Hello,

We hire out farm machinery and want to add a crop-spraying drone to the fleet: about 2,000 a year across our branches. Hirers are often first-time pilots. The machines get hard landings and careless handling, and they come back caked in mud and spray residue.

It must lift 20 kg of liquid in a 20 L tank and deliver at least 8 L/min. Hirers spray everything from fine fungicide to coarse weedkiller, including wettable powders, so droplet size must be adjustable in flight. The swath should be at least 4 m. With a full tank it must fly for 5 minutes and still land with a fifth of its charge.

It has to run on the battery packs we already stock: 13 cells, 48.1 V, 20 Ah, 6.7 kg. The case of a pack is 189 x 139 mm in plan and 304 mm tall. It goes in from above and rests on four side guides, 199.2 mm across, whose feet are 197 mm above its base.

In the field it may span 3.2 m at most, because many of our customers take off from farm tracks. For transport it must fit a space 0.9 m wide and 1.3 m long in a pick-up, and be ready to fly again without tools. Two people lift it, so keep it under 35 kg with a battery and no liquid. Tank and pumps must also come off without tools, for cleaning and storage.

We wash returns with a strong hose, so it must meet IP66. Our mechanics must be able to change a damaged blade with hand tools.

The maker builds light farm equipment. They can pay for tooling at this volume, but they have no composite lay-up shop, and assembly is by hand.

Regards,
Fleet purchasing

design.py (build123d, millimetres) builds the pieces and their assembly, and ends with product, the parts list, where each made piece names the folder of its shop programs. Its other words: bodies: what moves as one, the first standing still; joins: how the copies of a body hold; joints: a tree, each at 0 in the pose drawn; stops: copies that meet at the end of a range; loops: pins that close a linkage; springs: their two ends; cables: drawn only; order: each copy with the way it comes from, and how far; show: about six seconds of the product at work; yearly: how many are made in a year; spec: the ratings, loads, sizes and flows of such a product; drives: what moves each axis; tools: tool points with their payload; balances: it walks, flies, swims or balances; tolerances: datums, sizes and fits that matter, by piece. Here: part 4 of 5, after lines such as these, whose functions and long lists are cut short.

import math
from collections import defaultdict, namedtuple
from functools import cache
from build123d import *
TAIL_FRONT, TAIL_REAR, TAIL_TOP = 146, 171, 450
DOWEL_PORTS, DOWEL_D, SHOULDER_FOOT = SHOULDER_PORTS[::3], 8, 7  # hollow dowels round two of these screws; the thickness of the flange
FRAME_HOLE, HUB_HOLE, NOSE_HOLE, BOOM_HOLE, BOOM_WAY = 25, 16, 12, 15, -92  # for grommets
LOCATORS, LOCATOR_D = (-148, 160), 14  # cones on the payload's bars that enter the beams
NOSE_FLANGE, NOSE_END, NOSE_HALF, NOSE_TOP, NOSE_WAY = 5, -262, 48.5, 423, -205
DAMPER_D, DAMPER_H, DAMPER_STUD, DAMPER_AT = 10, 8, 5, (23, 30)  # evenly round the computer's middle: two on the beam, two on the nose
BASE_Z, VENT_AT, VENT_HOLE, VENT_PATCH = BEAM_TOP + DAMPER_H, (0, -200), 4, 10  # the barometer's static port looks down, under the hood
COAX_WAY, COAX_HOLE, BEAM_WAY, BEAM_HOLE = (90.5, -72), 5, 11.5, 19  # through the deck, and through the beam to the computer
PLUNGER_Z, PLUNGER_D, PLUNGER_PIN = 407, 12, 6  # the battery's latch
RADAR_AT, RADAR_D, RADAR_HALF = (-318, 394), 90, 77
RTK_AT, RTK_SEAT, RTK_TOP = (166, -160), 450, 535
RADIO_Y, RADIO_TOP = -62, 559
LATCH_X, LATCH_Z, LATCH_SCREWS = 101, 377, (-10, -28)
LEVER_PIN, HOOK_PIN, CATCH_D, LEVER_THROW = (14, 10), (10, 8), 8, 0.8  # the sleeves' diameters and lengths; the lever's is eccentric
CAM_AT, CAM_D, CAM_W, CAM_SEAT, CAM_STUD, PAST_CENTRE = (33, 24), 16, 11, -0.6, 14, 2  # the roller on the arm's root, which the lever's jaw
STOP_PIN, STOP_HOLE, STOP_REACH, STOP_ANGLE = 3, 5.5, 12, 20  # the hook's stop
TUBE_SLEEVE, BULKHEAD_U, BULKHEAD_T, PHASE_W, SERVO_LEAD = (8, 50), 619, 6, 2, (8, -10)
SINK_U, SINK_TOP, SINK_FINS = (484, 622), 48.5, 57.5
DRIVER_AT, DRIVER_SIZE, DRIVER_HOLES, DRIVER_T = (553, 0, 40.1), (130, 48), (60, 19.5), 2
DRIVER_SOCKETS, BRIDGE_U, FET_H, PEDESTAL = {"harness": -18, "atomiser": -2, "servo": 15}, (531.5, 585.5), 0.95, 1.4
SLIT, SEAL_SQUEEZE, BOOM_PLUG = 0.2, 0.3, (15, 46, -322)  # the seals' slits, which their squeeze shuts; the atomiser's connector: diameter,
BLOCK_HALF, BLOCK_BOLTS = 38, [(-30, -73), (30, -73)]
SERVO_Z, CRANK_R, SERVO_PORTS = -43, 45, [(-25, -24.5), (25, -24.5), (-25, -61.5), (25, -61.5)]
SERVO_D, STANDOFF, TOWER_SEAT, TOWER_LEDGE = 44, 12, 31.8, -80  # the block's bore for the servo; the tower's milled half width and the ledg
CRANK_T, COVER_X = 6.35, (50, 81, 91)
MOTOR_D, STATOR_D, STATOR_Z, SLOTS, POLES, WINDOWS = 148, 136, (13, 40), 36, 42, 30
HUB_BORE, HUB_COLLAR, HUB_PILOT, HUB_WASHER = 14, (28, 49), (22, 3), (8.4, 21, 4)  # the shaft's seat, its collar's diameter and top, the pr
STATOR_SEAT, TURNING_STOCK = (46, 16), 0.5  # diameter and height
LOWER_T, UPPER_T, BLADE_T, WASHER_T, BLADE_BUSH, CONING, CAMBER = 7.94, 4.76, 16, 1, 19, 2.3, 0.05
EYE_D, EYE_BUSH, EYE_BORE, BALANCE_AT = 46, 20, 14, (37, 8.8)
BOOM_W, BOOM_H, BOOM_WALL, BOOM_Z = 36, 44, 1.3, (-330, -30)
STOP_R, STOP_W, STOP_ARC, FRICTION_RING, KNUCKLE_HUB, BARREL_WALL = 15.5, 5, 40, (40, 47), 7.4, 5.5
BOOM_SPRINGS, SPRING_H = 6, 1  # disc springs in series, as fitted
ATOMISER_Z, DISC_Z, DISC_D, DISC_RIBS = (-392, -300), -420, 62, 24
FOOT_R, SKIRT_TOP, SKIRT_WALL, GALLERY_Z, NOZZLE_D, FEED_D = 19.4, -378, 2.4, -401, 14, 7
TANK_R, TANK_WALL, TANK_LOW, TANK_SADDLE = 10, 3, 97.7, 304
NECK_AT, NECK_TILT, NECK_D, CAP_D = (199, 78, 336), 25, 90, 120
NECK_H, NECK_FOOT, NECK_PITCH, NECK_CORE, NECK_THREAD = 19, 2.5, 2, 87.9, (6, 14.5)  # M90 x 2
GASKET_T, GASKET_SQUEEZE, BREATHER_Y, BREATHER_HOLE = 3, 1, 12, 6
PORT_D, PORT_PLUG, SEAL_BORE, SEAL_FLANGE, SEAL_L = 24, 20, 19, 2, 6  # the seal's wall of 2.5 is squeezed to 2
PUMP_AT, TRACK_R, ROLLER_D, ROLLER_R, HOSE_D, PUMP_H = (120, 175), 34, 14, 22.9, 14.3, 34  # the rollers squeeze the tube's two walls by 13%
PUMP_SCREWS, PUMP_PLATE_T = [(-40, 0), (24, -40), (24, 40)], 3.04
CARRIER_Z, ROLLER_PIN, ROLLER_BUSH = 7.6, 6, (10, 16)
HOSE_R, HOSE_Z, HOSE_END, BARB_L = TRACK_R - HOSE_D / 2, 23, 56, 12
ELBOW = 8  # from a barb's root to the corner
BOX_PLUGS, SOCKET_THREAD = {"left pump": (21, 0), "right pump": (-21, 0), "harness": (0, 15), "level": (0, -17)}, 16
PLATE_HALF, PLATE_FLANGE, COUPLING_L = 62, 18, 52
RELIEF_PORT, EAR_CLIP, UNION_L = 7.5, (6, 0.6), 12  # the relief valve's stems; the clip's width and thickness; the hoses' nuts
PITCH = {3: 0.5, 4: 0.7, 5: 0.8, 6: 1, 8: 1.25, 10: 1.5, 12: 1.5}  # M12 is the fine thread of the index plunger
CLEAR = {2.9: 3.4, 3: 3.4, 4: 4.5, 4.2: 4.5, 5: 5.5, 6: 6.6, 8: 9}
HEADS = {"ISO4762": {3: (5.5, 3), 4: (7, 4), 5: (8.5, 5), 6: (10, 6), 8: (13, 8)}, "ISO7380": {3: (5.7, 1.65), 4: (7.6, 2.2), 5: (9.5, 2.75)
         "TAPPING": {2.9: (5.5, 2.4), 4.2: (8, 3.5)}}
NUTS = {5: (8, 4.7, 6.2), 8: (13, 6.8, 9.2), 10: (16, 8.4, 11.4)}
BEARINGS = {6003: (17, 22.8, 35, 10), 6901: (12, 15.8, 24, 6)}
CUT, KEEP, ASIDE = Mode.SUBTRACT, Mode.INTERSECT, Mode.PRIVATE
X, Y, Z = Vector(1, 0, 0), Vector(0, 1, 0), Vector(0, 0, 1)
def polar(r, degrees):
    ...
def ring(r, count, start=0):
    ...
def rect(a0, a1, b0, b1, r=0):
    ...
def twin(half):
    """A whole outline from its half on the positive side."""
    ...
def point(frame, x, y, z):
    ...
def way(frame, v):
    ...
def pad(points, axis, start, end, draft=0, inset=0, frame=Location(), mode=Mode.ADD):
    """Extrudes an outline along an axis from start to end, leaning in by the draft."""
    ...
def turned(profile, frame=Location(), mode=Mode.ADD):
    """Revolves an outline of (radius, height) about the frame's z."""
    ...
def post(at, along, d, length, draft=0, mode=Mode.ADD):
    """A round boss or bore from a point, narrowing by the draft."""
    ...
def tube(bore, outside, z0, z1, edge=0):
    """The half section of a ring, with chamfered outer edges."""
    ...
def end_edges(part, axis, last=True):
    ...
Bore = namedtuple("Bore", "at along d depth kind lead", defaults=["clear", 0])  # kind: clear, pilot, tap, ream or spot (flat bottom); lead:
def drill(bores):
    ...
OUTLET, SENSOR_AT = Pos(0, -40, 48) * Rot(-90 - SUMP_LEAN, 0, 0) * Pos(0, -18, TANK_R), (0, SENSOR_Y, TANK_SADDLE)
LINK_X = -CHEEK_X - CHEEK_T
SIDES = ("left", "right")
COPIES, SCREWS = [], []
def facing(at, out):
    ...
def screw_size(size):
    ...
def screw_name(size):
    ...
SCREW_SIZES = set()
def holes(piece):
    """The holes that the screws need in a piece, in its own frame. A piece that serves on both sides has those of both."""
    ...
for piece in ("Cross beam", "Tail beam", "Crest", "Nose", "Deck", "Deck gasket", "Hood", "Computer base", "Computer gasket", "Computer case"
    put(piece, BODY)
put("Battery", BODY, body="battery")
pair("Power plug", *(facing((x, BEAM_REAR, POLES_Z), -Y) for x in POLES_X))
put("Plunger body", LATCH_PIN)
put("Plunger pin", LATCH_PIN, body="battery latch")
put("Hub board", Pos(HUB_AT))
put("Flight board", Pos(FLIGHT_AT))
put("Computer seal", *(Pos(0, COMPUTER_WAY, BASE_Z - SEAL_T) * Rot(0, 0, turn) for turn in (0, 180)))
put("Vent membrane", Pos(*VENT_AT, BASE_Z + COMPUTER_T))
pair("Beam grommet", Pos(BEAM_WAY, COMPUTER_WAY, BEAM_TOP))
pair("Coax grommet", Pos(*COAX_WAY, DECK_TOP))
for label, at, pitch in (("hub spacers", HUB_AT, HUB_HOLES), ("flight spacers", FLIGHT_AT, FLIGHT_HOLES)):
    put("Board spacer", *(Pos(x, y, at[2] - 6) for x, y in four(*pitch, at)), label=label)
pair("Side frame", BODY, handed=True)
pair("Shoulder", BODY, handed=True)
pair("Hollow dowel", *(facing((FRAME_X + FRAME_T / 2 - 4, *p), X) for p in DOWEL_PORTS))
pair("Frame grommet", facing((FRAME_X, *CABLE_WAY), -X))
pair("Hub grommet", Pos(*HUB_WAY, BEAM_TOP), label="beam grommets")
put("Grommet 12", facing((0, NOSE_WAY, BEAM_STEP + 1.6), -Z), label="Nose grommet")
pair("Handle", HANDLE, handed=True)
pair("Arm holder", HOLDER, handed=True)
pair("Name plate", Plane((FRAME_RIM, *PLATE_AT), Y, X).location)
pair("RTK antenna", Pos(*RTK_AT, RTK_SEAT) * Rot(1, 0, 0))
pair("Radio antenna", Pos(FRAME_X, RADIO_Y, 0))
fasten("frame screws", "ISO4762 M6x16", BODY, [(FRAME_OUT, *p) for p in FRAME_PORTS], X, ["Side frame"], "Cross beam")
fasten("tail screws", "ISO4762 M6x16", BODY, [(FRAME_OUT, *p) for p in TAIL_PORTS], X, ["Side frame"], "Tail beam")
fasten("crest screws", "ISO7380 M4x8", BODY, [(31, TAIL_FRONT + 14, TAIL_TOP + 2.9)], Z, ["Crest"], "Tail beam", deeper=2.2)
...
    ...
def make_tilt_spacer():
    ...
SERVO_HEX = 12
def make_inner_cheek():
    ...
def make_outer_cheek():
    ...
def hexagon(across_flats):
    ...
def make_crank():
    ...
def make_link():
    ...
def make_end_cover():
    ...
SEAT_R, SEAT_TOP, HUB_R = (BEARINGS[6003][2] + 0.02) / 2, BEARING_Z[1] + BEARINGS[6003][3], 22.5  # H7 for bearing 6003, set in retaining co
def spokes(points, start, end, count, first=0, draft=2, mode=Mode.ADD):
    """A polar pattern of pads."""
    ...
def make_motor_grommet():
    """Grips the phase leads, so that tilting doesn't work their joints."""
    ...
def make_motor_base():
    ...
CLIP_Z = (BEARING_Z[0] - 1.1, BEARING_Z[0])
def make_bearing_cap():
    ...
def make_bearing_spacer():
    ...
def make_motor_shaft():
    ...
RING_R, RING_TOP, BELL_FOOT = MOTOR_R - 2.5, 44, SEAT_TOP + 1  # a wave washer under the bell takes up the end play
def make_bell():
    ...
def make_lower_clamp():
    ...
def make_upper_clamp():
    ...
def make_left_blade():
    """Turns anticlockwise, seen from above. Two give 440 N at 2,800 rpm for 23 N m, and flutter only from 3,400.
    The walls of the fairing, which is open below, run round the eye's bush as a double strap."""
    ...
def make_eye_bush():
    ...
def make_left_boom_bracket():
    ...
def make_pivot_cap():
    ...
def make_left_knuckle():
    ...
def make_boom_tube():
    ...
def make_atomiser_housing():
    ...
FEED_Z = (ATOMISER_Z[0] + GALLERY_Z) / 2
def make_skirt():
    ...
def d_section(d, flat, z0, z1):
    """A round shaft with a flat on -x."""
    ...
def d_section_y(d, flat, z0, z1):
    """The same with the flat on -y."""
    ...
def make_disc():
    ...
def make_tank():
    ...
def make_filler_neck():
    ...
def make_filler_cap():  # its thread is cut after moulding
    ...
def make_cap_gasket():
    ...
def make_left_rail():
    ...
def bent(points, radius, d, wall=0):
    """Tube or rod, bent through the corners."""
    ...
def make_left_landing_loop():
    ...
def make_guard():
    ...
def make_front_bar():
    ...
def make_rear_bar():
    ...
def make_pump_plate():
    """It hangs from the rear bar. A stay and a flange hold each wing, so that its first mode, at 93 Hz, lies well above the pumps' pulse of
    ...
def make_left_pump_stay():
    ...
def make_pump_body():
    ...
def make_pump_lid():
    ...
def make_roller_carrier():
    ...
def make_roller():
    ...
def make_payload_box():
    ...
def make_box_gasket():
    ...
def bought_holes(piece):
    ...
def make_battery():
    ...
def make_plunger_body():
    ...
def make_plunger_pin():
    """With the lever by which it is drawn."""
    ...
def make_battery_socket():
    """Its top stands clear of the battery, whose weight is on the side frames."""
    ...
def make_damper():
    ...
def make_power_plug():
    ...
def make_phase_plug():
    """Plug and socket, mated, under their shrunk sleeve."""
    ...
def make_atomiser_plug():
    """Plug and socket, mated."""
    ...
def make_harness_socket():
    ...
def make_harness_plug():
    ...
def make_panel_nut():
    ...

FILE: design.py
def make_obstacle_radar():
    y, z = RADAR_AT
    r = RADAR_D / 2
    with BuildPart() as radar:
        turned([(0, -RADAR_HALF), (r, -RADAR_HALF, 3), (r, -RADAR_HALF + 9), (r - 1, -RADAR_HALF + 10), (r, -RADAR_HALF + 11), (r, RADAR_HALF - 11), (r - 1, RADAR_HALF - 10), (r, RADAR_HALF - 9), (r, RADAR_HALF, 3), (0, RADAR_HALF)], Pos(0, y, z) * ALONG_X)
        pad([(NOSE_END, 410), (y + 20, 410), (y + 5, 344), (NOSE_END - 4, 344), (NOSE_END, 362)], "x", -52, 52)  # foot
        for end in (-1, 1):
            pad([(NOSE_END - 1, 364), (-229, 376, 5), (-229, 390, 5), (NOSE_END - 1, 406)], "x", end * 49.05, end * 52)  # its cheeks
            for height in (372, 402):
                post((end * 52, NOSE_END - 6, height), X * end, 5.5, 1.6, 20)  # screw heads
        for a, b in ring(r - 6, 6, 30):
            for end in (-1, 1):
                post((end * RADAR_HALF, y + a, z + b), X * -end, 5, 3, mode=CUT)
        drill(bought_holes("Obstacle radar"))
    return radar.part


def make_terrain_radar():
    with BuildPart() as radar:
        pad(rect(-55, 55, -343, -222, 6), "z", 344, 316, 3)
        pad(twin([(53, 344), (61, 338), (63, 322), (61.5, 322), (59.5, 337), (53, 341)]), "y", -337, -222)  # skirts
        drill(bought_holes("Terrain radar"))
    return radar.part


def make_camera():
    with BuildPart() as camera:
        pad([(-312, 316), (-306, 274, 6), (-268, 274, 6), (-264, 316)], "x", -25, 25)
        pad(rect(-37, 37, -295, -281, 4), "z", 313, 316)
        post((0, -302, 292), (0, -1, -0.15), 22, 12, 5)
        drill(bought_holes("Camera"))
    return camera.part


def make_rtk_antenna():
    h = RTK_TOP - RTK_SEAT
    with BuildPart() as antenna:
        turned([(2.5, -8), (5, -8), (5, 0), (23, 0), (23.5, 7, 2), (15, 8), (14, 20), (23, 24, 2), (23, 34, 2), (17, 37), (16.5, h, 3), (0, h), (0, 2), (2.5, 2)])
        spokes(rect(16, 24.5, -3, 3, 1), 25, 38, 4, 45, 0)
        for p in ring(21, 4, 45):  # screw heads
            post((*p, 38), Z, 5, 1.5, 20)
    return antenna.part


def make_radio_antenna():
    with BuildPart() as antenna:
        pad(rect(-10, 0, -14, 14, 2), "z", 468, 497)
        pad(rect(-9, -1, -11, 11, 3), "z", 496, RADIO_TOP, 0.6)
        drill(bought_holes("Radio antenna"))
    return antenna.part


def make_servo():
    with BuildPart() as servo:
        turned(tube(0, SERVO_D - 0.04, -BLOCK_HALF, BLOCK_HALF + 1, 1), Pos(0, 0, SERVO_Z) * ALONG_X)
        pad(rect(-31, 31, -66.5, -19, 3), "x", BLOCK_HALF, BLOCK_HALF + 4)
        post((BLOCK_HALF, 0, SERVO_Z), X, 38, 32)
        post((-BLOCK_HALF, 0, SERVO_Z), X, 15.1, 14, mode=CUT)
        drill([Bore((BLOCK_HALF + 4, *p), -X, CLEAR[4], 4, "spot") for p in SERVO_PORTS])
    return servo.part


def make_servo_output():
    with BuildPart() as output:
        post((13.9 - BLOCK_HALF, 0, SERVO_Z), -X, 15, 13.9 - BLOCK_HALF - LINK_X - CRANK_T)
        pad(hexagon(SERVO_HEX), "x", LINK_X + CRANK_T, LINK_X + 0.3, frame=Pos(0, 0, SERVO_Z))
        chamfer(end_edges(output, Axis.X, last=False), 0.4)
        drill(bought_holes("Servo output"))
    return output.part


def make_stator():
    z0, z1 = STATOR_Z
    with BuildPart() as stator:
        bore, seat = STATOR_SEAT[0] / 2 + 0.015, STATOR_SEAT[1]
        turned([(bore, seat), (46, seat), (46, z0), (52, z0), (52, z1), (46, z1), (46, seat + 3), (bore, seat + 3)])
        spokes([(51, -2.2), (65.5, -2.2), (66, -4.8), (STATOR_D / 2 - 0.2, -4.8), (STATOR_D / 2 - 0.2, 4.8), (66, 4.8), (65.5, 2.2), (51, 2.2)], z0, z1, SLOTS, draft=0)
        coil = pad(rect(-4.2, 4.2, z0 - 5, z1 + 5, 4), "x", 53, 65, mode=ASIDE)
        add([Rot(0, 0, 360 * k / SLOTS) * coil for k in range(SLOTS)])
        drill(bought_holes("Stator"))
    return stator.part


def make_magnet_ring():
    with BuildPart() as magnets:
        turned(tube(2 * RING_R, MOTOR_D, 7, RING_TOP))
        spokes(rect(STATOR_D / 2 + 0.6, RING_R + 0.5, -4.2, 4.2), *STATOR_Z, POLES, draft=0)
    return magnets.part


def make_thermal_pad():
    """Lies on the bare metal tops of the bridge's eighteen transistors."""
    with BuildPart() as sheet:
        pad(PAD_PLAN, "z", DRIVER_AT[2] + DRIVER_T + FET_H, SINK_TOP - 2.5 - PEDESTAL)
    return sheet.part


SPINNER_L = 52


def make_atomiser_motor():
    z = ATOMISER_Z[0] + 2.5
    with BuildPart() as motor:
        turned([(3.05, z), (16, z), (16, z + SPINNER_L, 2), (0, z + SPINNER_L), (0, z + 20), (3.05, z + 20)])
        drill(bought_holes("Atomiser motor"))
    return motor.part


def make_atomiser_shaft():
    with BuildPart() as shaft:
        post((0, 0, DISC_Z + 11), Z, 6, ATOMISER_Z[0] + 11.4 - DISC_Z)
        add(d_section_y(6, 2.5, DISC_Z + 2, DISC_Z + 11))
        drill(bought_holes("Atomiser shaft"))
    return shaft.part


VALVE_Y, VALVE_TOP = BOOM_H / 2 + 11, -282


def make_drip_valve():
    with BuildPart() as valve:
        turned([(0, VALVE_TOP), (4, VALVE_TOP), (4, -292), (7.5, -292), (7.5, -318), (5.5, -320), (5.5, -338), (7, -340), (7, -362), (0, -362)], Pos(0, VALVE_Y, 0))
        pad(hexagon(12), "z", -292, VALVE_TOP, frame=Pos(0, VALVE_Y, 0))  # its union nut
        pad(rect(-5, 5, -298, -262, 3), "y", BOOM_H / 2, BOOM_H / 2 + 3)
        pad(rect(-3, 3, -298, -293), "y", BOOM_H / 2 + 1, VALVE_Y)
        for d, mode in ((FEED_D + 0.1, Mode.ADD), (FEED_D - 2, CUT)):  # its stem, and the elbow into the skirt
            post((0, VALVE_Y, VALVE_TOP), -Z, d, VALVE_TOP - FEED_Z + d / 2, mode=mode)
            post((0, VALVE_Y, FEED_Z), -Y, d - 0.02, VALVE_Y - 16, mode=mode)
        drill(bought_holes("Drip valve"))
    return valve.part


def make_pump_motor():
    z = -PUMP_PLATE_T
    with BuildPart() as motor:
        turned([(4.05, -0.2), (11, -0.2), (11, z), (21, z), (21, z - 30), (20, z - 30), (20, z - 58, 3), (0, z - 58), (0, z - 15), (4.05, z - 15)])
        drill(bought_holes("Pump motor"))
    return motor.part


def make_pump_shaft():
    with BuildPart() as shaft:
        post((0, 0, -PUMP_PLATE_T - 14.9), Z, 8, PUMP_PLATE_T + 14.9 + CARRIER_Z)
        add(d_section(8, 3, CARRIER_Z, 18))
    return shaft.part


def make_pump_tube():
    with BuildPart() as hose:
        with BuildLine():
            Line((HOSE_END, HOSE_R, HOSE_Z), (0, HOSE_R, HOSE_Z))
            ThreePointArc((0, HOSE_R, HOSE_Z), (-HOSE_R, 0, HOSE_Z), (0, -HOSE_R, HOSE_Z))
            Line((0, -HOSE_R, HOSE_Z), (HOSE_END, -HOSE_R, HOSE_Z))
        with BuildSketch(Plane((HOSE_END, HOSE_R, HOSE_Z), z_dir=-X)):
            Circle(HOSE_D / 2)
            Circle(9.5 / 2, mode=CUT)
        sweep()
    return hose.part


def make_port_seal():
    r = PORT_D / 2
    return round_piece([(SEAL_BORE / 2, SEAL_FLANGE), (r + 3, SEAL_FLANGE), (r + 3, 0), (r + 0.02, 0), (r + 0.02, -TANK_WALL - 0.8), (r + 0.8, -TANK_WALL - 1), (r - 0.5, -SEAL_L), (SEAL_BORE / 2, -SEAL_L)])


def make_breather():
    r = BREATHER_HOLE / 2
    return round_piece([(0.8, 1.5), (r + 2, 1.5, 0.8), (r + 2, 0), (r + 0.02, 0), (r + 0.02, -2.6), (r + 0.7, -2.6), (r - 1, -6), (0.8, -6)])


PORT_BARB = [(PORT_PLUG / 2 - 1, -SEAL_L - 4), (PORT_PLUG / 2 + 0.6, -SEAL_L - 0.1), (PORT_PLUG / 2, -SEAL_L - 0.1), (PORT_PLUG / 2, SEAL_FLANGE)]


def make_strainer():
    with BuildPart() as strainer:
        turned([(0, -30), (8, -30), (8, -SEAL_L - 4), *PORT_BARB, (13, SEAL_FLANGE), (13, 19), (0, 19)], OUTLET)
        post(point(OUTLET, -24, 0, 11), X, 9.5, 48)
        for side in (-1, 1):  # union nuts
            pad(hexagon(15), "x", side * 15, side * 24, frame=OUTLET * Pos(0, 0, 11))
        post(point(OUTLET, -24, 0, 11), X, 7.5, 48, mode=CUT)
        post(point(OUTLET, 0, 0, -28), way(OUTLET, Z), 12, 44, mode=CUT)
        pad(rect(-4, 4, -27, -11, 2), "x", -9, 9, frame=OUTLET, mode=CUT)  # the windows that carry the mesh
    return strainer.part


def make_level_sensor():
    with BuildPart() as sensor:
        turned([(0, -225), (4, -225), (4, -190), (9, -190), (9, -165), (4, -165), (4, -SEAL_L - 4), *PORT_BARB, (15, SEAL_FLANGE), (15, 12, 3), (0, 12)], Pos(SENSOR_AT))
    return sensor.part


def make_latch_base():
    with BuildPart() as base:
        pad(rect(-33, 4, -7, 7, 2), "z", 0, 1.5)
        for y in (-7, 6):
            pad([(-4, 0), (4, 0), (4, 11, 4), (-4, 11, 4)], "y", y, y + 1)
        post((0, -9, 7), Y, 3, 18)
        drill(bought_holes("Latch base"))
    return base.part


def make_latch_lever():
    with BuildPart() as lever:
        pad([(5.5, 1.5, 5), (5.5, 12.5, 5), (-34, 12.5), (-40, 14.5), (-40, 13.5), (-28, 9), (-9, 1.5, 2)], "y", -8.2, 8.2)
        pad(rect(-33.5, 8, -7.2, 7.2), "z", 0, 11.5, mode=CUT)
        post((0, -9, 7), Y, 3.1, 18, mode=CUT)
        post((-6, -9, 5), Y, 2.6, 18, mode=CUT)
        for x in LATCH_SCREWS:
            post((x, 0, 8), Z, 6.5, 8, mode=CUT)
    return lever.part


def make_latch_bail():
    return bent([(-6, -7.3, 5), (-6, -13, 5), (22, -13, 5), (22, 13, 5), (-6, 13, 5), (-6, 7.3, 5)], 2.6, 2.5)


def make_latch_keeper():
    with BuildPart() as keeper:
        pad([(36, 0), (36, 1.5), (20.7, 1.5), (20.7, 6.4), (24, 6.4), (24, 7.9), (19.2, 7.9, 2), (19.2, 0, 2)], "y", -9, 9)
        drill(bought_holes("Latch keeper"))
    return keeper.part


def make_lever_sleeve():
    with BuildPart() as sleeve:
        post((0, 0, 0), Z, LEVER_PIN[0] - 0.05, LEVER_PIN[1])
        pad(hexagon(17), "z", LEVER_PIN[1], LEVER_PIN[1] + 3)
        post((0, LEVER_THROW, 0), Z, 8.2, LEVER_PIN[1] + 3, mode=CUT)
    return sleeve.part


def make_cam_stud():
    with BuildPart() as stud:
        turned([(0, -CAM_STUD), (2.4, -CAM_STUD), (3, 0.6 - CAM_STUD), (3, 0), (6, 0), (6, 0.6), (4, 0.6), (4, CAM_W - 0.9), (6, CAM_W - 0.9), (6, CAM_W + 1.2), (0, CAM_W + 1.2)])
        pad(hexagon(4), "z", CAM_W - 2, CAM_W + 2, mode=CUT)
    return stud.part


def make_cam_roller():
    return round_piece([(4.03, 0.65), (CAM_D / 2, 0.65), (CAM_D / 2, CAM_W + 0.6), (6.05, CAM_W + 0.6), (6.05, CAM_W - 0.95), (4.03, CAM_W - 0.95)])


@cache
def make_left_hook_spring():
    with BuildPart() as spring:
        turned(tube(HOOK_PIN[0] + 0.4, HOOK_PIN[0] + 2.8, 0.02, 3.1))
        for start, end in zip((-52, 10), SPRING_LEGS):
            root = Vector(*polar(HOOK_PIN[0] / 2 + 0.8, start), end[2])
            post(root, Vector(end) - root, 1, (Vector(end) - root).length + 1)
        post(SPRING_LEGS[1], Z, 0.96, 5)
    return spring.part


# ======== Standard parts
def make_screw(size):
    kind, d, length = screw_size(size)
    wide, high = HEADS[kind][d]
    head = [(wide / 2, 0), (wide / 2, high - 0.1 * d), (wide / 2 - 0.1 * d, high)] if kind == "ISO4762" else [(wide / 2, 0), (wide / 2, 0.2 * high), (0.4 * wide, 0.6 * high), (0.25 * wide, high)]
    tip = 0.8 * d if kind == "TAPPING" else 0.12 * d
    with BuildPart() as screw:
        turned([(0, -length), (0.1 * d if kind == "TAPPING" else d / 2 - tip, -length), (d / 2, tip - length), (d / 2, 0), *head, (0, high)])
        pad(hexagon(d * (0.8 if kind == "ISO4762" else 0.6)), "z", 0.45 * high, high, mode=CUT)
    return screw.part


def make_shoulder_screw(d, length, thread, thread_length):
    """Its shoulder seats on z = 0."""
    wide, high = {6: (10, 4.5), 8: (13, 5.5)}[d]
    with BuildPart() as screw:
        turned([(0, -thread_length), (thread / 2, -thread_length), (thread / 2, 0), (d / 2 - 0.02, 0), (d / 2 - 0.02, length), (wide / 2, length), (wide / 2, length + high, 0.5), (0, length + high)])
        pad(hexagon(d / 2), "z", length + 2, length + high, mode=CUT)
    return screw.part


def make_lock_nut(d):
    flats, high, top = NUTS[d]
    with BuildPart() as nut:
        pad(hexagon(flats), "z", 0, high)
        post((0, 0, high), Z, 0.94 * flats, top - high, 18)
        post((0, 0, 0), Z, d, top, mode=CUT)
    return nut.part


def make_ring(bore, outside, z0, z1):
    return round_piece(tube(bore, outside, z0, z1))


def make_bearing_ring(number, outer):
    bore, land, outside, width = BEARINGS[number]
    if not outer:
        return make_ring(bore, land, 0, width)
    seal, r = land / 2 + 0.1, outside / 2
    return round_piece([(seal, 0.3), (r - 2, 0.3), (r - 2, 0), (r, 0), (r, width), (r - 2, width), (r - 2, width - 0.3), (seal, width - 0.3)])


def make_hinge_bush():
    return round_piece([(6.02, 1), (10, 1), (10, 0), (7.02, 0), (7.02, -8), (6.02, -8)])


def make_cheek_bush():
    return round_piece([(6, 1), (7.5, 1), (7.9, 0.6), (7.9, 0), (7.01, 0), (7.01, -7.5), (6.6, -8), (6, -8)])


def make_standoff():
    with BuildPart() as standoff:
        pad(hexagon(7), "z", 0, STANDOFF)
        post((0, 0, 0), -Z, 4, 12)
        post((0, 0, STANDOFF), -Z, 4, 7, mode=CUT)
    return standoff.part


def make_grommet(hole, length, squeeze=0.15, lead=None):
    """One for a single lead grips it."""
    r = hole / 2
    shank, bore = r + squeeze, lead / 2 - 0.05 if lead else r - 1.2
    return round_piece([(bore, 1.5, 0.6), (r + 1.5, 1.5, 0.6), (r + 1.5, 0), (shank, 0), (shank, -length), (bore, -length, 0.6)])


def barb(d, root):
    """The half section of a hose's barb, from its root outward."""
    tip, r = root + BARB_L, d / 2
    return [(r, root), (r, tip - 5), (r + 0.6, tip - 5), (r - 0.4, tip)]


TEE_BACK = 12


def make_hose_elbow(coupling):
    """A tee: from the pump's tube to a hose's union nut or to the socket of a coupling, and at its back to the relief valve."""
    legs = [facing((0, 0, ELBOW), -Z), facing((0, 0, ELBOW), X)]
    plain = [(0, -6), (6.35, -6, 2), (6.35, ELBOW), *barb(9.5, ELBOW), (0, ELBOW + BARB_L)]
    run = [(0, -TEE_BACK), (6.2, -TEE_BACK, 1), (6.2, ELBOW), *([(7.5, ELBOW + 2), (7.5, 28), (0, 28)] if coupling else [(0, ELBOW)])]
    with BuildPart() as elbow:
        turned(plain, legs[0])
        turned(run, legs[1])
        if coupling:
            pad(rect(-4, 4, 21, 27, 1), "x", 6, 9.5, frame=Rot(0, 90, 0) * Pos(-ELBOW, 0, 0) * Rot(0, 0, 90))  # its thumb latch
        else:
            pad(hexagon(15), "z", ELBOW, ELBOW + UNION_L, frame=legs[1])
        turned(tube(0, 7, -2, 30), legs[0], CUT)
        turned(tube(0, RELIEF_PORT - 0.1, -TEE_BACK, 30), legs[1], CUT)
    return elbow.part


def make_hose_plug():
    root = COUPLING_L - UNION_L
    with BuildPart() as plug:
        turned([(0, 14), (3.7, 14), (3.7, 28), (5.5, 28), (5.5, root), (0, root)])
        pad(hexagon(12), "z", root, COUPLING_L)  # its union nut
        post((0, 0, 0), Z, 4, COUPLING_L, mode=CUT)
    return plug.part


def make_relief_valve():
    """Drawn shut."""
    half, r = HOSE_R - TEE_BACK, RELIEF_PORT / 2
    end = [(0, 3), (2.7, 3), (2.7, half + 7), (r, half + 7), (r, half), (7, half, 2)]
    return round_piece([(x, -z, *rest) for x, z, *rest in end] + end[::-1])


def make_hose_clip():
    """As crimped, 0.2 into the tube."""
    (wide, t), r = EAR_CLIP, HOSE_D / 2 - 0.2
    with BuildPart() as clip:
        turned(tube(0, 2 * (r + t), 0, wide))
        pad(rect(0, r + 3.5, -2.5, 2.5, 1), "z", 0, wide)
        pad(rect(r + t, r + 3.5 - t, t - 2.5, 2.5 - t), "z", 0, wide, mode=CUT)
        post((0, 0, 0), Z, 2 * r, wide, mode=CUT)
    return clip.part


def make_tank_nut():
    return round_piece([(2.5, 1), (5, 1), (5, 0), (3.5, 0), (3.5, -12), (0, -12), (0, -10), (2.5, -10)])


def make_locating_cone():
    """Finds its hole from 5 aside."""
    r = LOCATOR_D / 2
    with BuildPart() as cone:
        turned([(0, -8), (2, -8), (2.5, -7.5), (2.5, 0), (r, 0), (r, 3), (2, 14), (0, 14)])
        pad(hexagon(2.5), "z", 11, 14, mode=CUT)
    return cone.part


def make_circlip():
    with BuildPart() as clip:
        turned(tube(16.2, 21, CLIP_Z[1] - 1, CLIP_Z[1]))
        pad(rect(0, 12, -1, 1), "z", 0, 10, mode=CUT)
    return clip.part


def make_disc_spring(bore, outside, thickness, fitted):
    """As fitted, standing on its rim."""
    return round_piece([(bore / 2, fitted - thickness), (outside / 2, 0), (outside / 2, thickness), (bore / 2, fitted)])


# ======== The right side's mirror images
def mirrored(left, about=Plane.XZ):
    with BuildPart() as piece:
        add(mirror(left, about, mode=ASIDE))
    return piece.part


def make_right_side_frame():
    return mirrored(make_left_side_frame())


def make_right_shoulder():
    return mirrored(make_left_shoulder())


def make_right_handle():
    return mirrored(make_left_handle())


def make_right_arm_holder():
    return mirrored(make_left_arm_holder())


def make_right_arm_root():
    return mirrored(make_left_arm_root())


def make_right_hook_spring():
    return mirrored(make_left_hook_spring())


def make_right_head():
    return mirrored(make_left_head())


def make_right_blade():
    return mirrored(make_left_blade())


def make_right_knuckle():
    return mirrored(make_left_knuckle(), Plane.YZ)


def make_right_boom_bracket():
    return mirrored(make_left_boom_bracket(), Plane.YZ)


def make_right_pump_stay():
    return mirrored(make_left_pump_stay(), Plane.YZ)


def make_right_rail():
    return mirrored(make_left_rail())


def make_right_landing_loop():
    return mirrored(make_left_landing_loop())

# ======== Assembly
def copies(name, piece):
    return [c.place * piece for c in COPIES if c.piece == name]


if __name__ == "__main__":
    assembly = Compound(children=[
        *copies("Cross beam", make_cross_beam()),  # Cross beam
        *copies("Tail beam", make_tail_beam()),  # Tail beam
        *copies("Crest", make_crest()),  # Crest
        *copies("Nose", make_nose()),  # Nose
        *copies("Deck", make_deck()),  # Deck
        *copies("Deck gasket", make_deck_gasket()),  # Deck gasket
        *copies("Hood", make_hood()),  # Hood
        *copies("Computer base", make_computer_base()),  # Computer base
        *copies("Computer seal", make_computer_seal()),  # Computer seal
        *copies("Computer gasket", make_computer_gasket()),  # Computer gasket
        *copies("Computer case", make_computer_case()),  # Computer case
        *copies("Battery socket", make_battery_socket()),  # Battery socket
        *copies("Power plug", make_power_plug()),  # Power plug
        *copies("Obstacle radar", make_obstacle_radar()),  # Obstacle radar
        *copies("Terrain radar", make_terrain_radar()),  # Terrain radar
        *copies("Camera", make_camera()),  # Camera
        *copies("Battery", make_battery()),  # Battery
        *copies("Plunger body", make_plunger_body()),  # Plunger body
        *copies("Plunger pin", make_plunger_pin()),  # Plunger pin
        *copies("Hub board", make_hub_board()),  # Hub board
        *copies("Flight board", make_flight_board()),  # Flight board
        *copies("Board spacer", make_ring(3.2, 6, 0, 6)),  # Board spacer
        *copies("Left side frame", make_left_side_frame()),  # Left side frame
        *copies("Right side frame", make_right_side_frame()),  # Right side frame
        *copies("Left shoulder", make_left_shoulder()),  # Left shoulder
        *copies("Right shoulder", make_right_shoulder()),  # Right shoulder
        *copies("Frame grommet", make_grommet(FRAME_HOLE, 10.5, 0.02)),  # Frame grommet
        *copies("Hollow dowel", make_ring(6.3, DOWEL_D, 0, 8)),  # Hollow dowel
        *copies("Hub grommet", make_grommet(HUB_HOLE, 5)),  # Hub grommet
        *copies("Grommet 12", make_grommet(NOSE_HOLE, 4)),  # Grommet 12
        *copies("Left handle", make_left_handle()),  # Left handle
        *copies("Right handle", make_right_handle()),  # Right handle
        *copies("Left arm holder", make_left_arm_holder()),  # Left arm holder
        *copies("Right arm holder", make_right_arm_holder()),  # Right arm holder
        *copies("Name plate", make_name_plate()),  # Name plate
        *copies("RTK antenna", make_rtk_antenna()),  # RTK antenna
        *copies("Radio antenna", make_radio_antenna()),  # Radio antenna
        *copies("Coax grommet", make_grommet(COAX_HOLE, 3.5, SEAL_SQUEEZE, lead=2)),  # Coax grommet
        *copies("Beam grommet", make_grommet(BEAM_HOLE, 4)),  # Beam grommet
        *copies("Vent membrane", make_ring(0, VENT_PATCH, 0, 0.3)),  # Vent membrane
        *copies("Damper", make_damper()),  # Damper
        *copies("Left arm root", make_left_arm_root()),  # Left arm root
        *copies("Right arm root", make_right_arm_root()),  # Right arm root
        *copies("Hinge bush", make_hinge_bush()),  # Hinge bush
        *copies("Hinge pin", make_hinge_pin()),  # Hinge pin
        *copies("Lock nut M10", make_lock_nut(10)),  # Lock nut M10
        *copies("Lock nut M8", make_lock_nut(8)),  # Lock nut M8
        *copies("Lever", make_lever()),  # Lever
        *copies("Hook", make_hook()),  # Hook
        *copies("Cam stud", make_cam_stud()),  # Cam stud
        *copies("Cam roller", make_cam_roller()),  # Cam roller
        *copies("Stop pin", make_ring(0, STOP_PIN, 0, 14)),  # Stop pin
        *copies("Left hook spring", make_left_hook_spring()),  # Left hook spring
        *copies("Right hook spring", make_right_hook_spring()),  # Right hook spring
        *copies("Lever sleeve", make_lever_sleeve()),  # Lever sleeve
        *copies("Hook sleeve", make_ring(6.2, HOOK_PIN[0] - 0.05, 0, HOOK_PIN[1])),  # Hook sleeve
        *copies("Washer M6", make_ring(6.4, 12, 0, 1.6)),  # Washer M6
        *copies("Catch pin", make_ring(0, CATCH_D, 0, 18)),  # Catch pin
        *copies("Arm tube", make_arm_tube()),  # Arm tube
        *copies("Arm sleeve", make_arm_sleeve()),  # Arm sleeve
        *copies("Left head", make_left_head()),  # Left head
        *copies("Right head", make_right_head()),  # Right head
        *copies("Heat sink", make_heat_sink()),  # Heat sink
        *copies("Lamp lens", make_lamp_lens()),  # Lamp lens
        *copies("Bulkhead", make_bulkhead()),  # Bulkhead
        *copies("Tube seal", make_tube_seal()),  # Tube seal
        *copies("Tube plug", make_tube_plug()),  # Tube plug
        *copies("Sink gasket", make_sink_gasket()),  # Sink gasket
        *copies("Driver board", make_driver_board()),  # Driver board
        *copies("Thermal pad", make_thermal_pad()),  # Thermal pad
        *copies("Tube sleeve", make_ring(5.3, TUBE_SLEEVE[0] - 0.05, 0, TUBE_SLEEVE[1])),  # Tube sleeve
        *copies("Lock nut M5", make_lock_nut(5)),  # Lock nut M5
        *copies("Tilt block", make_tilt_block()),  # Tilt block
        *copies("Servo", make_servo()),  # Servo
        *copies("End cover", make_end_cover()),  # End cover
        *copies("Servo output", make_servo_output()),  # Servo output
        *copies("Phase plug", make_phase_plug()),  # Phase plug
        *copies("Tilt bearing outer ring", make_bearing_ring(6901, True)),  # Tilt bearing outer ring
        *copies("Tilt bearing inner ring", make_bearing_ring(6901, False)),  # Tilt bearing inner ring
        *copies("Tilt spacer", make_tilt_spacer()),  # Tilt spacer
        *copies("Cheek bush", make_cheek_bush()),  # Cheek bush
        *copies("Cheek dowel", make_ring(0, 4, 0, 10)),  # Cheek dowel
        *copies("Standoff", make_standoff()),  # Standoff
        *copies("Tilt shaft", make_tilt_shaft()),  # Tilt shaft
        *copies("Inner cheek", make_inner_cheek()),  # Inner cheek
        *copies("Outer cheek", make_outer_cheek()),  # Outer cheek
        *copies("Crank", make_crank()),  # Crank
        *copies("Link", make_link()),  # Link
        *copies("Link bush", make_ring(6.04, 8.03, 0, 5.5)),  # Link bush
        *copies("Crank washer", make_ring(6.4, 17, 0, 3)),  # Crank washer
        *copies("Motor base", make_motor_base()),  # Motor base
        *copies("Stator", make_stator()),  # Stator
        *copies("Bearing cap", make_bearing_cap()),  # Bearing cap
        *copies("Bearing spacer", make_bearing_spacer()),  # Bearing spacer
        *copies("Motor grommet", make_motor_grommet()),  # Motor grommet
        *copies("Motor bearing outer ring", make_bearing_ring(6003, True)),  # Motor bearing outer ring
        *copies("Motor bearing inner ring", make_bearing_ring(6003, False)),  # Motor bearing inner ring
        *copies("Magnet ring", make_magnet_ring()),  # Magnet ring
        *copies("Bell", make_bell()),  # Bell
        *copies("Motor shaft", make_motor_shaft()),  # Motor shaft
        *copies("Hub washer", make_ring(*HUB_WASHER[:2], 0, HUB_WASHER[2])),  # Hub washer
        *copies("Circlip", make_circlip()),  # Circlip
        *copies("Motor spring", make_ring(17.3, 22, SEAT_TOP, BELL_FOOT)),  # Motor spring
        *copies("Lower clamp", make_lower_clamp()),  # Lower clamp
        *copies("Upper clamp", make_upper_clamp()),  # Upper clamp
        *copies("Left blade", make_left_blade()),  # Left blade
        *copies("Eye bush", make_eye_bush()),  # Eye bush
        *copies("Blade bush", make_ring(8.2, EYE_BORE - 0.05, 0, BLADE_BUSH)),  # Blade bush
        *copies("Clamp post", make_ring(6.2, 10, 0, BLADE_BUSH)),  # Clamp post
        *copies("Blade washer", make_ring(EYE_BORE + 0.2, 32, 0, WASHER_T)),  # Blade washer
        *copies("Blade spring", make_disc_spring(EYE_BORE + 0.2, 28, 0.8, BLADE_BUSH - BLADE_T - 2 * WASHER_T)),  # Blade spring
        *copies("Wedge washer", make_ring(8.7, 13.5, 0, 2.5)),  # Wedge washer
        *copies("Right blade", make_right_blade()),  # Right blade
        *copies("Left boom bracket", make_left_boom_bracket()),  # Left boom bracket
        *copies("Right boom bracket", make_right_boom_bracket()),  # Right boom bracket
        *copies("Pivot cap", make_pivot_cap()),  # Pivot cap
        *copies("Friction washer", make_ring(*FRICTION_RING, 0, 1)),  # Friction washer
        *copies("Washer M8", make_ring(8.4, 16, 0, 1.6)),  # Washer M8
        *copies("Disc spring", make_disc_spring(8.2, 16, 0.9, SPRING_H)),  # Disc spring
        *copies("Left knuckle", make_left_knuckle()),  # Left knuckle
        *copies("Right knuckle", make_right_knuckle()),  # Right knuckle
        *copies("Boom tube", make_boom_tube()),  # Boom tube
        *copies("Atomiser housing", make_atomiser_housing()),  # Atomiser housing
        *copies("Atomiser motor", make_atomiser_motor()),  # Atomiser motor
        *copies("Skirt", make_skirt()),  # Skirt
        *copies("Drip valve", make_drip_valve()),  # Drip valve
        *copies("Boom grommet", make_grommet(BOOM_HOLE, 4, lead=5)),  # Boom grommet
        *copies("Atomiser plug", make_atomiser_plug()),  # Atomiser plug
        *copies("Atomiser shaft", make_atomiser_shaft()),  # Atomiser shaft
        *copies("Disc", make_disc()),  # Disc
        *copies("Tank", make_tank()),  # Tank
        *copies("Front bar", make_front_bar()),  # Front bar
        *copies("Rear bar", make_rear_bar()),  # Rear bar
        *copies("Guard", make_guard()),  # Guard
        *copies("Pump plate", make_pump_plate()),  # Pump plate
        *copies("Left pump stay", make_left_pump_stay()),  # Left pump stay
        *copies("Right pump stay", make_right_pump_stay()),  # Right pump stay
        *copies("Strainer", make_strainer()),  # Strainer
        *copies("Level sensor", make_level_sensor()),  # Level sensor
        *copies("Payload box", make_payload_box()),  # Payload box
        *copies("Payload board", make_payload_board()),  # Payload board
        *copies("Box gasket", make_box_gasket()),  # Box gasket
        *copies("Harness socket", make_harness_socket()),  # Harness socket
        *copies("Harness plug", make_harness_plug()),  # Harness plug
        *copies("Panel nut", make_panel_nut()),  # Panel nut
        *copies("Left rail", make_left_rail()),  # Left rail
        *copies("Right rail", make_right_rail()),  # Right rail
        *copies("Left landing loop", make_left_landing_loop()),  # Left landing loop
        *copies("Right landing loop", make_right_landing_loop()),  # Right landing loop
        *copies("Filler neck", make_filler_neck()),  # Filler neck
        *copies("Filler cap", make_filler_cap()),  # Filler cap
        *copies("Cap gasket", make_cap_gasket()),  # Cap gasket
        *copies("Breather", make_breather()),  # Breather
        *copies("Port seal", make_port_seal()),  # Port seal
        *copies("Tank nut", make_tank_nut()),  # Tank nut
        *copies("Locating cone", make_locating_cone()),  # Locating cone
        *copies("Washer M5", make_ring(5.3, 10, 0, 1)),  # Washer M5
        *copies("Latch base", make_latch_base()),  # Latch base
        *copies("Latch lever", make_latch_lever()),  # Latch lever
        *copies("Latch bail", make_latch_bail()),  # Latch bail
        *copies("Latch keeper", make_latch_keeper()),  # Latch keeper
        *copies("Pump body", make_pump_body()),  # Pump body
        *copies("Pump lid", make_pump_lid()),  # Pump lid
        *copies("Pump motor", make_pump_motor()),  # Pump motor
        *copies("Pump tube", make_pump_tube()),  # Pump tube
        *copies("Pump shaft", make_pump_shaft()),  # Pump shaft
        *copies("Roller carrier", make_roller_carrier()),  # Roller carrier
        *copies("Suction elbow", make_hose_elbow(False)),  # Suction elbow
        *copies("Delivery elbow", make_hose_elbow(True)),  # Delivery elbow
        *copies("Hose plug", make_hose_plug()),  # Hose plug
        *copies("Relief valve", make_relief_valve()),  # Relief valve
        *copies("Hose clip", make_hose_clip()),  # Hose clip
        *copies("Roller", make_roller()),  # Roller
        *copies("Roller bush", make_ring(ROLLER_PIN + 0.04, ROLLER_BUSH[0] + 0.04, 0, ROLLER_BUSH[1])),  # Roller bush
        *copies("Roller pin", make_ring(0, ROLLER_PIN, 0, 26)),  # Roller pin
        *copies("Shoulder screw 6x6", make_shoulder_screw(6, 6, 5, 6)),  # Shoulder screw 6x6
        *copies("Shoulder screw 8x16", make_shoulder_screw(8, 16, 6, 11)),  # Shoulder screw 8x16
        *copies("Cap screw M3x12", make_screw("ISO4762 M3x12")),  # Cap screw M3x12
        *copies("Cap screw M3x40", make_screw("ISO4762 M3x40")),  # Cap screw M3x40
        *copies("Cap screw M4x12", make_screw("ISO4762 M4x12")),  # Cap screw M4x12
        *copies("Cap screw M4x35", make_screw("ISO4762 M4x35")),  # Cap screw M4x35
        *copies("Cap screw M5x12", make_screw("ISO4762 M5x12")),  # Cap screw M5x12
        *copies("Cap screw M5x16", make_screw("ISO4762 M5x16")),  # Cap screw M5x16
        *copies("Cap screw M5x70", make_screw("ISO4762 M5x70")),  # Cap screw M5x70
        *copies("Cap screw M6x12", make_screw("ISO4762 M6x12")),  # Cap screw M6x12
        *copies("Cap screw M6x16", make_screw("ISO4762 M6x16")),  # Cap screw M6x16
        *copies("Cap screw M6x25", make_screw("ISO4762 M6x25")),  # Cap screw M6x25
        *copies("Cap screw M6x30", make_screw("ISO4762 M6x30")),  # Cap screw M6x30
        *copies("Cap screw M8x20", make_screw("ISO4762 M8x20")),  # Cap screw M8x20
        *copies("Cap screw M8x35", make_screw("ISO4762 M8x35")),  # Cap screw M8x35
        *copies("Button screw M3x5", make_screw("ISO7380 M3x5")),  # Button screw M3x5
        *copies("Button screw M3x6", make_screw("ISO7380 M3x6")),  # Button screw M3x6
        *copies("Button screw M3x8", make_screw("ISO7380 M3x8")),  # Button screw M3x8
        *copies("Button screw M4x8", make_screw("ISO7380 M4x8")),  # Button screw M4x8
        *copies("Button screw M4x10", make_screw("ISO7380 M4x10")),  # Button screw M4x10
        *copies("Button screw M5x8", make_screw("ISO7380 M5x8")),  # Button screw M5x8
        *copies("Button screw M5x10", make_screw("ISO7380 M5x10")),  # Button screw M5x10
        *copies("Button screw M5x12", make_screw("ISO7380 M5x12")),  # Button screw M5x12
        *copies("Button screw M5x20", make_screw("ISO7380 M5x20")),  # Button screw M5x20
        *copies("Button screw M5x22", make_screw("ISO7380 M5x22")),  # Button screw M5x22
        *copies("Button screw M5x50", make_screw("ISO7380 M5x50")),  # Button screw M5x50
        *copies("Button screw M5x55", make_screw("ISO7380 M5x55")),  # Button screw M5x55
        *copies("Button screw M6x12", make_screw("ISO7380 M6x12")),  # Button screw M6x12
        *copies("Button screw M6x18", make_screw("ISO7380 M6x18")),  # Button screw M6x18
        *copies("Button screw M8x25", make_screw("ISO7380 M8x25")),  # Button screw M8x25
        *copies("Tapping screw 2.9x9.5", make_screw("TAPPING 2.9x9.5")),  # Tapping screw 2.9x9.5
        *copies("Tapping screw 4.2x9.5", make_screw("TAPPING 4.2x9.5")),  # Tapping screw 4.2x9.5
        *copies("Tapping screw 4.2x13", make_screw("TAPPING 4.2x13")),  # Tapping screw 4.2x13
    ])


# ======== Product
NAMES, _count = [], defaultdict(int)
for copy in COPIES:
    _count[copy.piece] += 1
    NAMES.append(f"{copy.piece}-{_count[copy.piece]}")


def named(label, side="any"):
    return [n for n, c in zip(NAMES, COPIES) if label in (c.label, c.piece) and side in ("any", c.side)]


def one(label, side="any"):
    return named(label, side)[0]


def sided(v, side):
    """A point or direction of the left side, on the given side."""
    v = Vector(v)
    return [round(c, 4) for c in (-v.X if side == "right" else v.X, v.Y, v.Z)]


def made(material, finish, *pieces, **words):
    return {p: {"folder": p.lower().replace(" ", "_"), "material": material, "finish": finish, **words} for p in pieces}


def handed(*pieces):
    return [f"{side.title()} {p}" for p in pieces for side in SIDES]


def thread(male, d, pitch, start, end):
    return {"male": male, "d": d, "pitch": pitch, "from": sided(start, "left"), "to": sided(end, "left")}

def unit(piece, name, grams, finish="black plastic", material="ABS", threads=(), **words):
    taps = [thread(False, b.d, PITCH[b.d], *(b.at + b.along * (b.depth - 2 * PITCH[b.d] + k) for k in (-1.2 * b.d, 1))) for b in holes(piece) if b.kind == "tap"]
    return {piece: {"bought": name, "grams": grams, "finish": finish, "material": material, **({"threads": [*taps, *threads]} if taps or threads else {}), **words}}


BLACK, ANODISED, RED, STEEL, SPRING, ALLOY = "black paint", "black anodised", "#c8202a plastic", "stainless steel 304", "stainless spring steel 301", "aluminium 6061-T6"
MOTOR_KIT = "frameless brushless outrunner motor 136 x 27, 36 slots, 42 poles, 78 KV, 52 V, 4 kW"
# The two blades have no teeter hinge: at full tilt rate they put 21 N m in hover on the servo twice a turn, and would put 29 at full speed, where the flight computer slows the tilt. Its gears bear that beside the motor's 20; the motor's own inertia takes it up.
SERVO_UNIT = "sealed brushless servo actuator 48 V 80 W, 20 N m, heavy-duty hardened planetary gears 200:1 for 35 N m alternating and 55 peak, ground hexagon output 12 h6, absolute encoder, CAN"
SPINNER = "sealed brushless motor 32 x 52 with driver and CAN, 48 V 250 W, 16000 rpm"
PUMP_UNIT = "brushless planetary gear motor 42 mm with Hall sensors and reversible driver (speed and direction inputs), 48 V 60 W, 10:1, 500 rpm"
PLUNGER = "spring-loaded index plunger M12x1.5 with a lever grip, long body 25, pin 6, travel 6"
LATCH = "over-centre toggle clip 62 x 28, wire bail, stainless steel, 750 N"
FOLLOWER = "sealed stud cam follower 16 x 11, M6, hardened stainless steel, 3.3 kN"
COUPLING = "quick hose coupling with thumb latch, self-sealing both ways, FKM seals: tee socket with barb 9.5 and push-fit port 7.5, plug with union nut for hose 8"
CONNECTOR = "bayonet connector IP68, 4 poles, 10 A: panel socket M16x1 and cable plug"
PIECES = {
    **made("aluminium 6063-T6", ANODISED, "Cross beam", "Tail beam", "Tilt block", "Boom tube", "Front bar", "Rear bar"),
    **made("aluminium A380", BLACK, *handed("side frame", "shoulder", "arm root", "head", "boom bracket"), "Nose", "Heat sink", "Motor base", "Bell", "Atomiser housing"),
    **made("aluminium A380", "aluminium", "Computer case"),
    **made(ALLOY, BLACK, *handed("landing loop")),
    **made(ALLOY, ANODISED, "Arm tube", "Inner cheek", "Outer cheek", "Link", "Name plate", "Computer base", "Bearing cap", "Eye bush"),
    **made("aluminium 5052-H32", ANODISED, "Pump plate", *handed("pump stay")),
    **made(ALLOY, "aluminium", "Bearing spacer", "Tilt spacer", "Roller carrier", "Roller"),
    **made("aluminium 7075-T6", "red anodised", "Lever", "Hook"),
    **made(ALLOY, "#c8202a paint", "Guard"),
    **made("aluminium 7075-T6", "dark grey anodised", "Lower clamp", "Upper clamp", "Crank"),
    **made("stainless steel 303", "stainless steel", "Hinge pin", "Tilt shaft"),
    **made("stainless steel 420", "stainless steel", "Motor shaft"),
    **made("PC-ABS", RED, "Hood", "End cover"),
    **made("PA6-GF30", "black plastic", "Deck", *handed("handle", "arm holder", "rail", "knuckle"), "Crest", "Pivot cap", "Skirt", "Pump body", "Pump lid", "Payload box"),
    **made("PBT-GF30", "#3a3c40 plastic", *handed("blade")),  # a filled polyester that stays stiff when wet
    **made("acetal (POM)", "black plastic", "Disc"),
    **made("PC", "white plastic", "Lamp lens"),
    **made("rubber EPDM", "black rubber", "Arm sleeve", "Bulkhead", "Tube seal", "Tube plug", "Motor grommet"),
    **made("foam", "black rubber", "Cap gasket", "Computer seal", "Deck gasket", "Computer gasket", "Sink gasket", "Box gasket"),  # closed-cell EPDM, self-adhesive
    **made("HDPE", "white plastic", "Tank"),
    **made("HDPE", "white plastic", "Filler neck", threads=[thread(True, NECK_D, NECK_PITCH, *((0, 0, z) for z in NECK_THREAD))]),
    **made("PP", "black plastic", "Filler cap", threads=[thread(False, NECK_D, NECK_PITCH, *((0, 0, z) for z in NECK_THREAD))]),
    **made("FR4", "green plastic", "Hub board", "Flight board", "Driver board", "Payload board"),
    **unit("Battery", "hard-case lithium polymer battery pack 13S 48.1 V 20 Ah with protection board, CAN gauge, thermistor, fuse and power switch", 6700, "grey plastic"),
    **unit("Battery socket", "battery socket connector 60 V 400 A, anti-spark, with floating blade and CAN contacts, four bullet pins and an outlet fused at 15 A", 190, material="PA6-GF30 V0"),
    **unit("Power plug", "shrouded bullet plug 8 mm, 200 A, for 16 mm2, keyed by pole", 9, material="PA6-GF30 V0"),
    **unit("Phase plug", "shrouded bullet plug and socket 6 mm, 200 A, for 10 mm2, keyed by phase, with a glue-lined shrink sleeve 12/4 x 60", 11, material="PA6-GF30 V0"),
    **unit("Obstacle radar", "swinging obstacle radar sensor 24 GHz, 12 V 8 W, CAN", 520, "#2c2d30 plastic"),
    **unit("Terrain radar", "terrain radar sensor 24 GHz, 12 V 2 W, CAN", 160),
    **unit("Camera", "pilot camera 12 V 2 W, USB, compressed video", 70),
    **unit("RTK antenna", "active RTK helix antenna on a sprung foot, M10, fed at 3.3 V by its coax", 75, threads=[thread(True, 10, 1.5, (0, 0, 0), (0, 0, -8))]),
    **unit("Radio antenna", "blade antenna, 915 MHz and 2.4 GHz", 20),
    **unit("Stator", MOTOR_KIT, 1050, "copper", "electrical steel M270-35A"), **unit("Magnet ring", MOTOR_KIT, 520, "blackened steel", "mild steel S235"),
    **unit("Servo", SERVO_UNIT, 600, BLACK, ALLOY), **unit("Servo output", SERVO_UNIT, 30, "steel", STEEL),
    **unit("Atomiser motor", SPINNER, 150, BLACK, ALLOY), **unit("Atomiser shaft", SPINNER, 10, "steel", STEEL),
    **unit("Pump motor", PUMP_UNIT, 310, BLACK, ALLOY), **unit("Pump shaft", PUMP_UNIT, 15, "steel", STEEL),
    **unit("Pump tube", "peristaltic pump hose 9.5 x 14.3, chemical grade", 22, "white rubber", "TPE", tube=HOSE_D),
    **unit("Suction elbow", "hose tee: barb 9.5, union nut for hose 12, push-fit port 7.5", 7, material="PP"), **unit("Delivery elbow", COUPLING, 11, material="PP"), **unit("Hose plug", COUPLING, 6, material="PP"),
    # Against a shut coupling or a blocked line the pump's 5 L/min go back to its suction side
    **unit("Relief valve", "in-line pressure relief valve, opens at 1.5 bar, 5 L/min at 2.2 bar, FKM seat, two push-fit stems 7.5", 7, material="PP"),
    **unit("Hose clip", "stepless ear clip 14.8 x 6, stainless steel", 1.5, "steel", STEEL),
    **unit("Harness socket", CONNECTOR, 8, material="PA6-GF30", threads=[thread(True, SOCKET_THREAD, 1, (0, 0, 0), (0, 0, -9))]), **unit("Harness plug", CONNECTOR, 12, material="PA6-GF30"),
    **unit("Panel nut", "panel nut M16x1, 19 across flats", 1, material="PA6-GF30", threads=[thread(False, SOCKET_THREAD, 1, (0, 0, 0), (0, 0, 3))]),
    **unit("Roller bush", "sintered bronze bush 6 x 10 x 16", 5, "bronze", "sintered bronze"),
    **unit("Port seal", "top-hat tank grommet for a pipe of 20 and a hole of 24", 2, "black rubber", "rubber FKM"),
    **unit("Breather", "snap-in duckbill breather valve for a hole of 6", 0.3, "black rubber", "rubber FKM"),
    **unit("Plunger body", PLUNGER, 19, "steel", STEEL, threads=[thread(True, PLUNGER_D, PITCH[PLUNGER_D], (0, 0, -1), (0, 0, TAIL_FRONT - TAIL_REAR))]), **unit("Plunger pin", PLUNGER, 22, material=STEEL),
    **unit("Drip valve", "anti-drip check valve with a stem elbow of 7 and a union nut for hose 8", 20, "#b9a98c plastic", "PP"),
    **unit("Strainer", "push-in tank outlet with 50 mesh strainer and two union nuts for hose 12", 30, material="PP"),
    **unit("Level sensor", "push-in float level sensor 5 V", 45, material="PP"),
    **unit("Latch base", LATCH, 6, "steel", STEEL), **unit("Latch lever", LATCH, 9, "blackened steel", STEEL), **unit("Latch bail", LATCH, 4, "steel", STEEL),
    **unit("Latch keeper", "catch plate for the toggle latch, stainless steel", 5, "steel", STEEL),
    **unit("Thermal pad", "insulating thermal pad 54 x 46 x 2, 6 W/mK, squeezed to 1.55", 12, "grey rubber", "silicone"),
    **{piece: unit(piece, f"push-in rubber membrane grommet for a hole of {d}", d / 10, "black rubber", "rubber EPDM")[piece] for piece, d in (("Frame grommet", FRAME_HOLE), ("Hub grommet", HUB_HOLE), ("Grommet 12", NOSE_HOLE), ("Beam grommet", BEAM_HOLE))},
    **unit("Board spacer", "aluminium spacer 6 x 3.2 x 6", 0.4, "aluminium", ALLOY),
    # Four carry the flight computer's 0.3 kg at 16 Hz, under the rotors' 26 to 47; it sags 0.9, and has 3.5 of room
    **unit("Damper", "silicone gel vibration mount 10 x 8, stud and nut M3, 0.8 N/mm", 1.5, "grey rubber", "silicone", threads=[thread(True, 3, 0.5, (0, 0, 0), (0, 0, -DAMPER_STUD)), thread(False, 3, 0.5, (0, 0, DAMPER_H), (0, 0, DAMPER_H - 4))]),
    **unit("Vent membrane", "self-adhesive pressure vent patch 10, oleophobic membrane on a polyester backing, IP67", 0.1, "white plastic", "PET"),
    **unit("Boom grommet", "split rubber cable grommet for a hole of 15 and a lead of 5", 1.5, "black rubber", "rubber EPDM"),
    **unit("Coax grommet", "sealing rubber cable grommet for a hole of 5 and a lead of 2, IP67", 0.2, "black rubber", "rubber EPDM"),
    **unit("Atomiser plug", "in-line cable connector IP67, 4 poles, 12 A, keyed: plug and socket", 14, material="PA6-GF30"),
    **unit("Hinge bush", "flanged bush 12 x 14 x 9, bronze", 5, "bronze", "phosphor bronze"),
    **unit("Link bush", "wrapped composite bush 6 x 8 x 5.5", 0.9, "steel", STEEL),
    **{piece: unit(piece, f"spacer sleeve {size}, stainless", grams, "steel", STEEL)[piece] for piece, size, grams in (("Blade bush", "14 d9 x 8.2 x 19", 15), ("Clamp post", "10 x 6.2 x 19", 7), ("Hook sleeve", "10 x 6.2 x 8", 3))},
    **unit("Tube sleeve", "aluminium spacer 8 x 5.3 x 50", 4, "aluminium", ALLOY),
    **unit("Blade washer", "steel-backed PTFE thrust washer 14.2 x 32 x 1", 4, "steel", STEEL), **unit("Friction washer", "fibre friction washer 40 x 47 x 1", 1, material="phenolic laminate"),
    **unit("Cheek bush", "flanged bush 12 x 14 x 9, stainless", 3, "steel", STEEL), **unit("Crank washer", "thick washer 6.4 x 17 x 3, DIN 7349", 4.6, "steel", STEEL),
    **unit("Hub washer", "thick washer 8.4 x 21 x 4, DIN 7349", 9, "steel", STEEL),
    **unit("Motor spring", "wave spring washer 17.3 x 22, free height 2", 0.4, "steel", SPRING),
    **unit("Lever sleeve", "eccentric bush with hexagon collar 14 x 8.2 x 10, throw 0.8, stainless", 12, "steel", STEEL),
    **unit("Cam stud", FOLLOWER, 8, "steel", STEEL, threads=[thread(True, 6, 1, (0, 0, 0), (0, 0, -CAM_STUD))]), **unit("Cam roller", FOLLOWER, 10, "steel", STEEL),
    **{piece: unit(piece, f"torsion spring, wire 1, coil 10.4 inside, 2 turns, {piece.split()[0].lower()} hand, wound up 20 degrees as fitted", 0.7, "steel", SPRING, flexible=True)[piece] for piece in handed("hook spring")},
    **unit("Disc spring", "disc spring A 16 x 8.2 x 0.9, free height 1.25", 1.1, "steel", SPRING),  # six are squeezed 1.5 and give 970 N: 6 N m of friction against 1.3 of weight
    **unit("Blade spring", "disc spring C 28 x 14.2 x 0.8, free height 1.8", 2.8, "steel", SPRING),  # 800 N, and 1.5 N m of friction
    **unit("Wedge washer", "wedge-locking washer pair M8, 8.7 x 13.5 x 2.5", 1.5, "steel", STEEL),
    **unit("Standoff", "hexagon standoff M4 x 12, male and female, stainless", 4, "steel", STEEL, threads=[thread(True, 4, 0.7, (0, 0, 0), (0, 0, -12)), thread(False, 4, 0.7, (0, 0, STANDOFF), (0, 0, STANDOFF - 7))]),
    **unit("Circlip", "external circlip 17 x 1, DIN 471", 0.8, "blackened steel", "spring steel", flexible=True),
    **unit("Tank nut", "closed-end blind rivet nut M5 with a seal under its head", 2, "steel", STEEL, threads=[thread(False, 5, 0.8, (0, 0, 1), (0, 0, -10))]),
    **unit("Locating cone", "conical locating pin 14 x 14, M5, stainless", 11, "steel", STEEL, threads=[thread(True, 5, 0.8, (0, 0, 0), (0, 0, -8))]),
    **unit("Hollow dowel", "hollow dowel 8 x 6.3 x 8, stainless", 1.2, "steel", STEEL),
    **unit("Shoulder screw 6x6", "shoulder screw 6 x 6, M5", 4, "steel", STEEL, threads=[thread(True, 5, 0.8, (0, 0, 0), (0, 0, -6))]),
    **unit("Shoulder screw 8x16", "shoulder screw 8 x 16, M6", 14, "steel", STEEL, threads=[thread(True, 6, 1, (0, 0, 0), (0, 0, -11))]),
    "Catch pin": {"bought": "ISO2338 8x18"}, "Stop pin": {"bought": "ISO2338 3x14"}, "Cheek dowel": {"bought": "ISO2338 4x10"}, "Roller pin": {"bought": "ISO2338 6x26"}, **{f"Washer M{d}": {"bought": f"ISO7089 M{d}"} for d in (5, 6, 8)},
    **{f"Lock nut M{d}": {"bought": f"ISO7040 M{d}"} for d in NUTS},
    **{f"{use} bearing {which} ring": {"bought": f"BEARING {number}"} for use, number in (("Tilt", 6901), ("Motor", 6003)) for which in ("inner", "outer")},
    **{screw_name(size): {"bought": size, "finish": "stainless steel"} for size in sorted(SCREW_SIZES)},  # those in tapped holes go in with thread locker
}
PIECES["Hinge pin"]["threads"] = [thread(True, 8, 1.25, (0, 0, -1.6 - HINGE_PIN_L), (0, 0, -13 - HINGE_PIN_L))]
PIECES["Tilt shaft"]["threads"] = [thread(True, 10, 1.5, (0, 0, 2 * LINK_X), (0, 0, 2 * LINK_X - 13))]

BODIES = defaultdict(list, frame=[])
for name, copy in zip(NAMES, COPIES):
    BODIES[copy.body].append(name)

JOINS, JOINTS, STOPS, LOOPS, DRIVES, SPRINGS = [], [], [], [], [], []


def join(side, a, b, how):
    """Each copy of a to its copy of b, or to the only one."""
    firsts, seconds = named(a, side), named(b, side) or named(b)
    JOINS.extend([first, seconds[k % len(seconds)], how] for k, first in enumerate(firsts))


def hinge(side, name, on, moves, at, axis, swing=None, after=None, **words):
    """A hinge of the left side, mirrored so that equal angles give a symmetric pose."""
    axis = sided(axis, side) if side == "left" else [-c for c in sided(axis, side)]
    JOINTS.append({"name": f"{side} {name}", "type": "hinge", "on": on if on == "frame" else f"{side} {on}", "moves": f"{side} {moves}", "at": sided(at, side), "axis": axis,
                   **({"range": list(swing)} if swing else {}), **({"after": {f"{side} {k}": v for k, v in after.items()}} if after else {}), **words})


def drive(side, joint, fixed, moving, rated, peak, speed):
    DRIVES.append({"joint": f"{side} {joint}", "by": [one(fixed, side), one(moving, side)], "rated": rated, "peak": peak, "speed": speed})
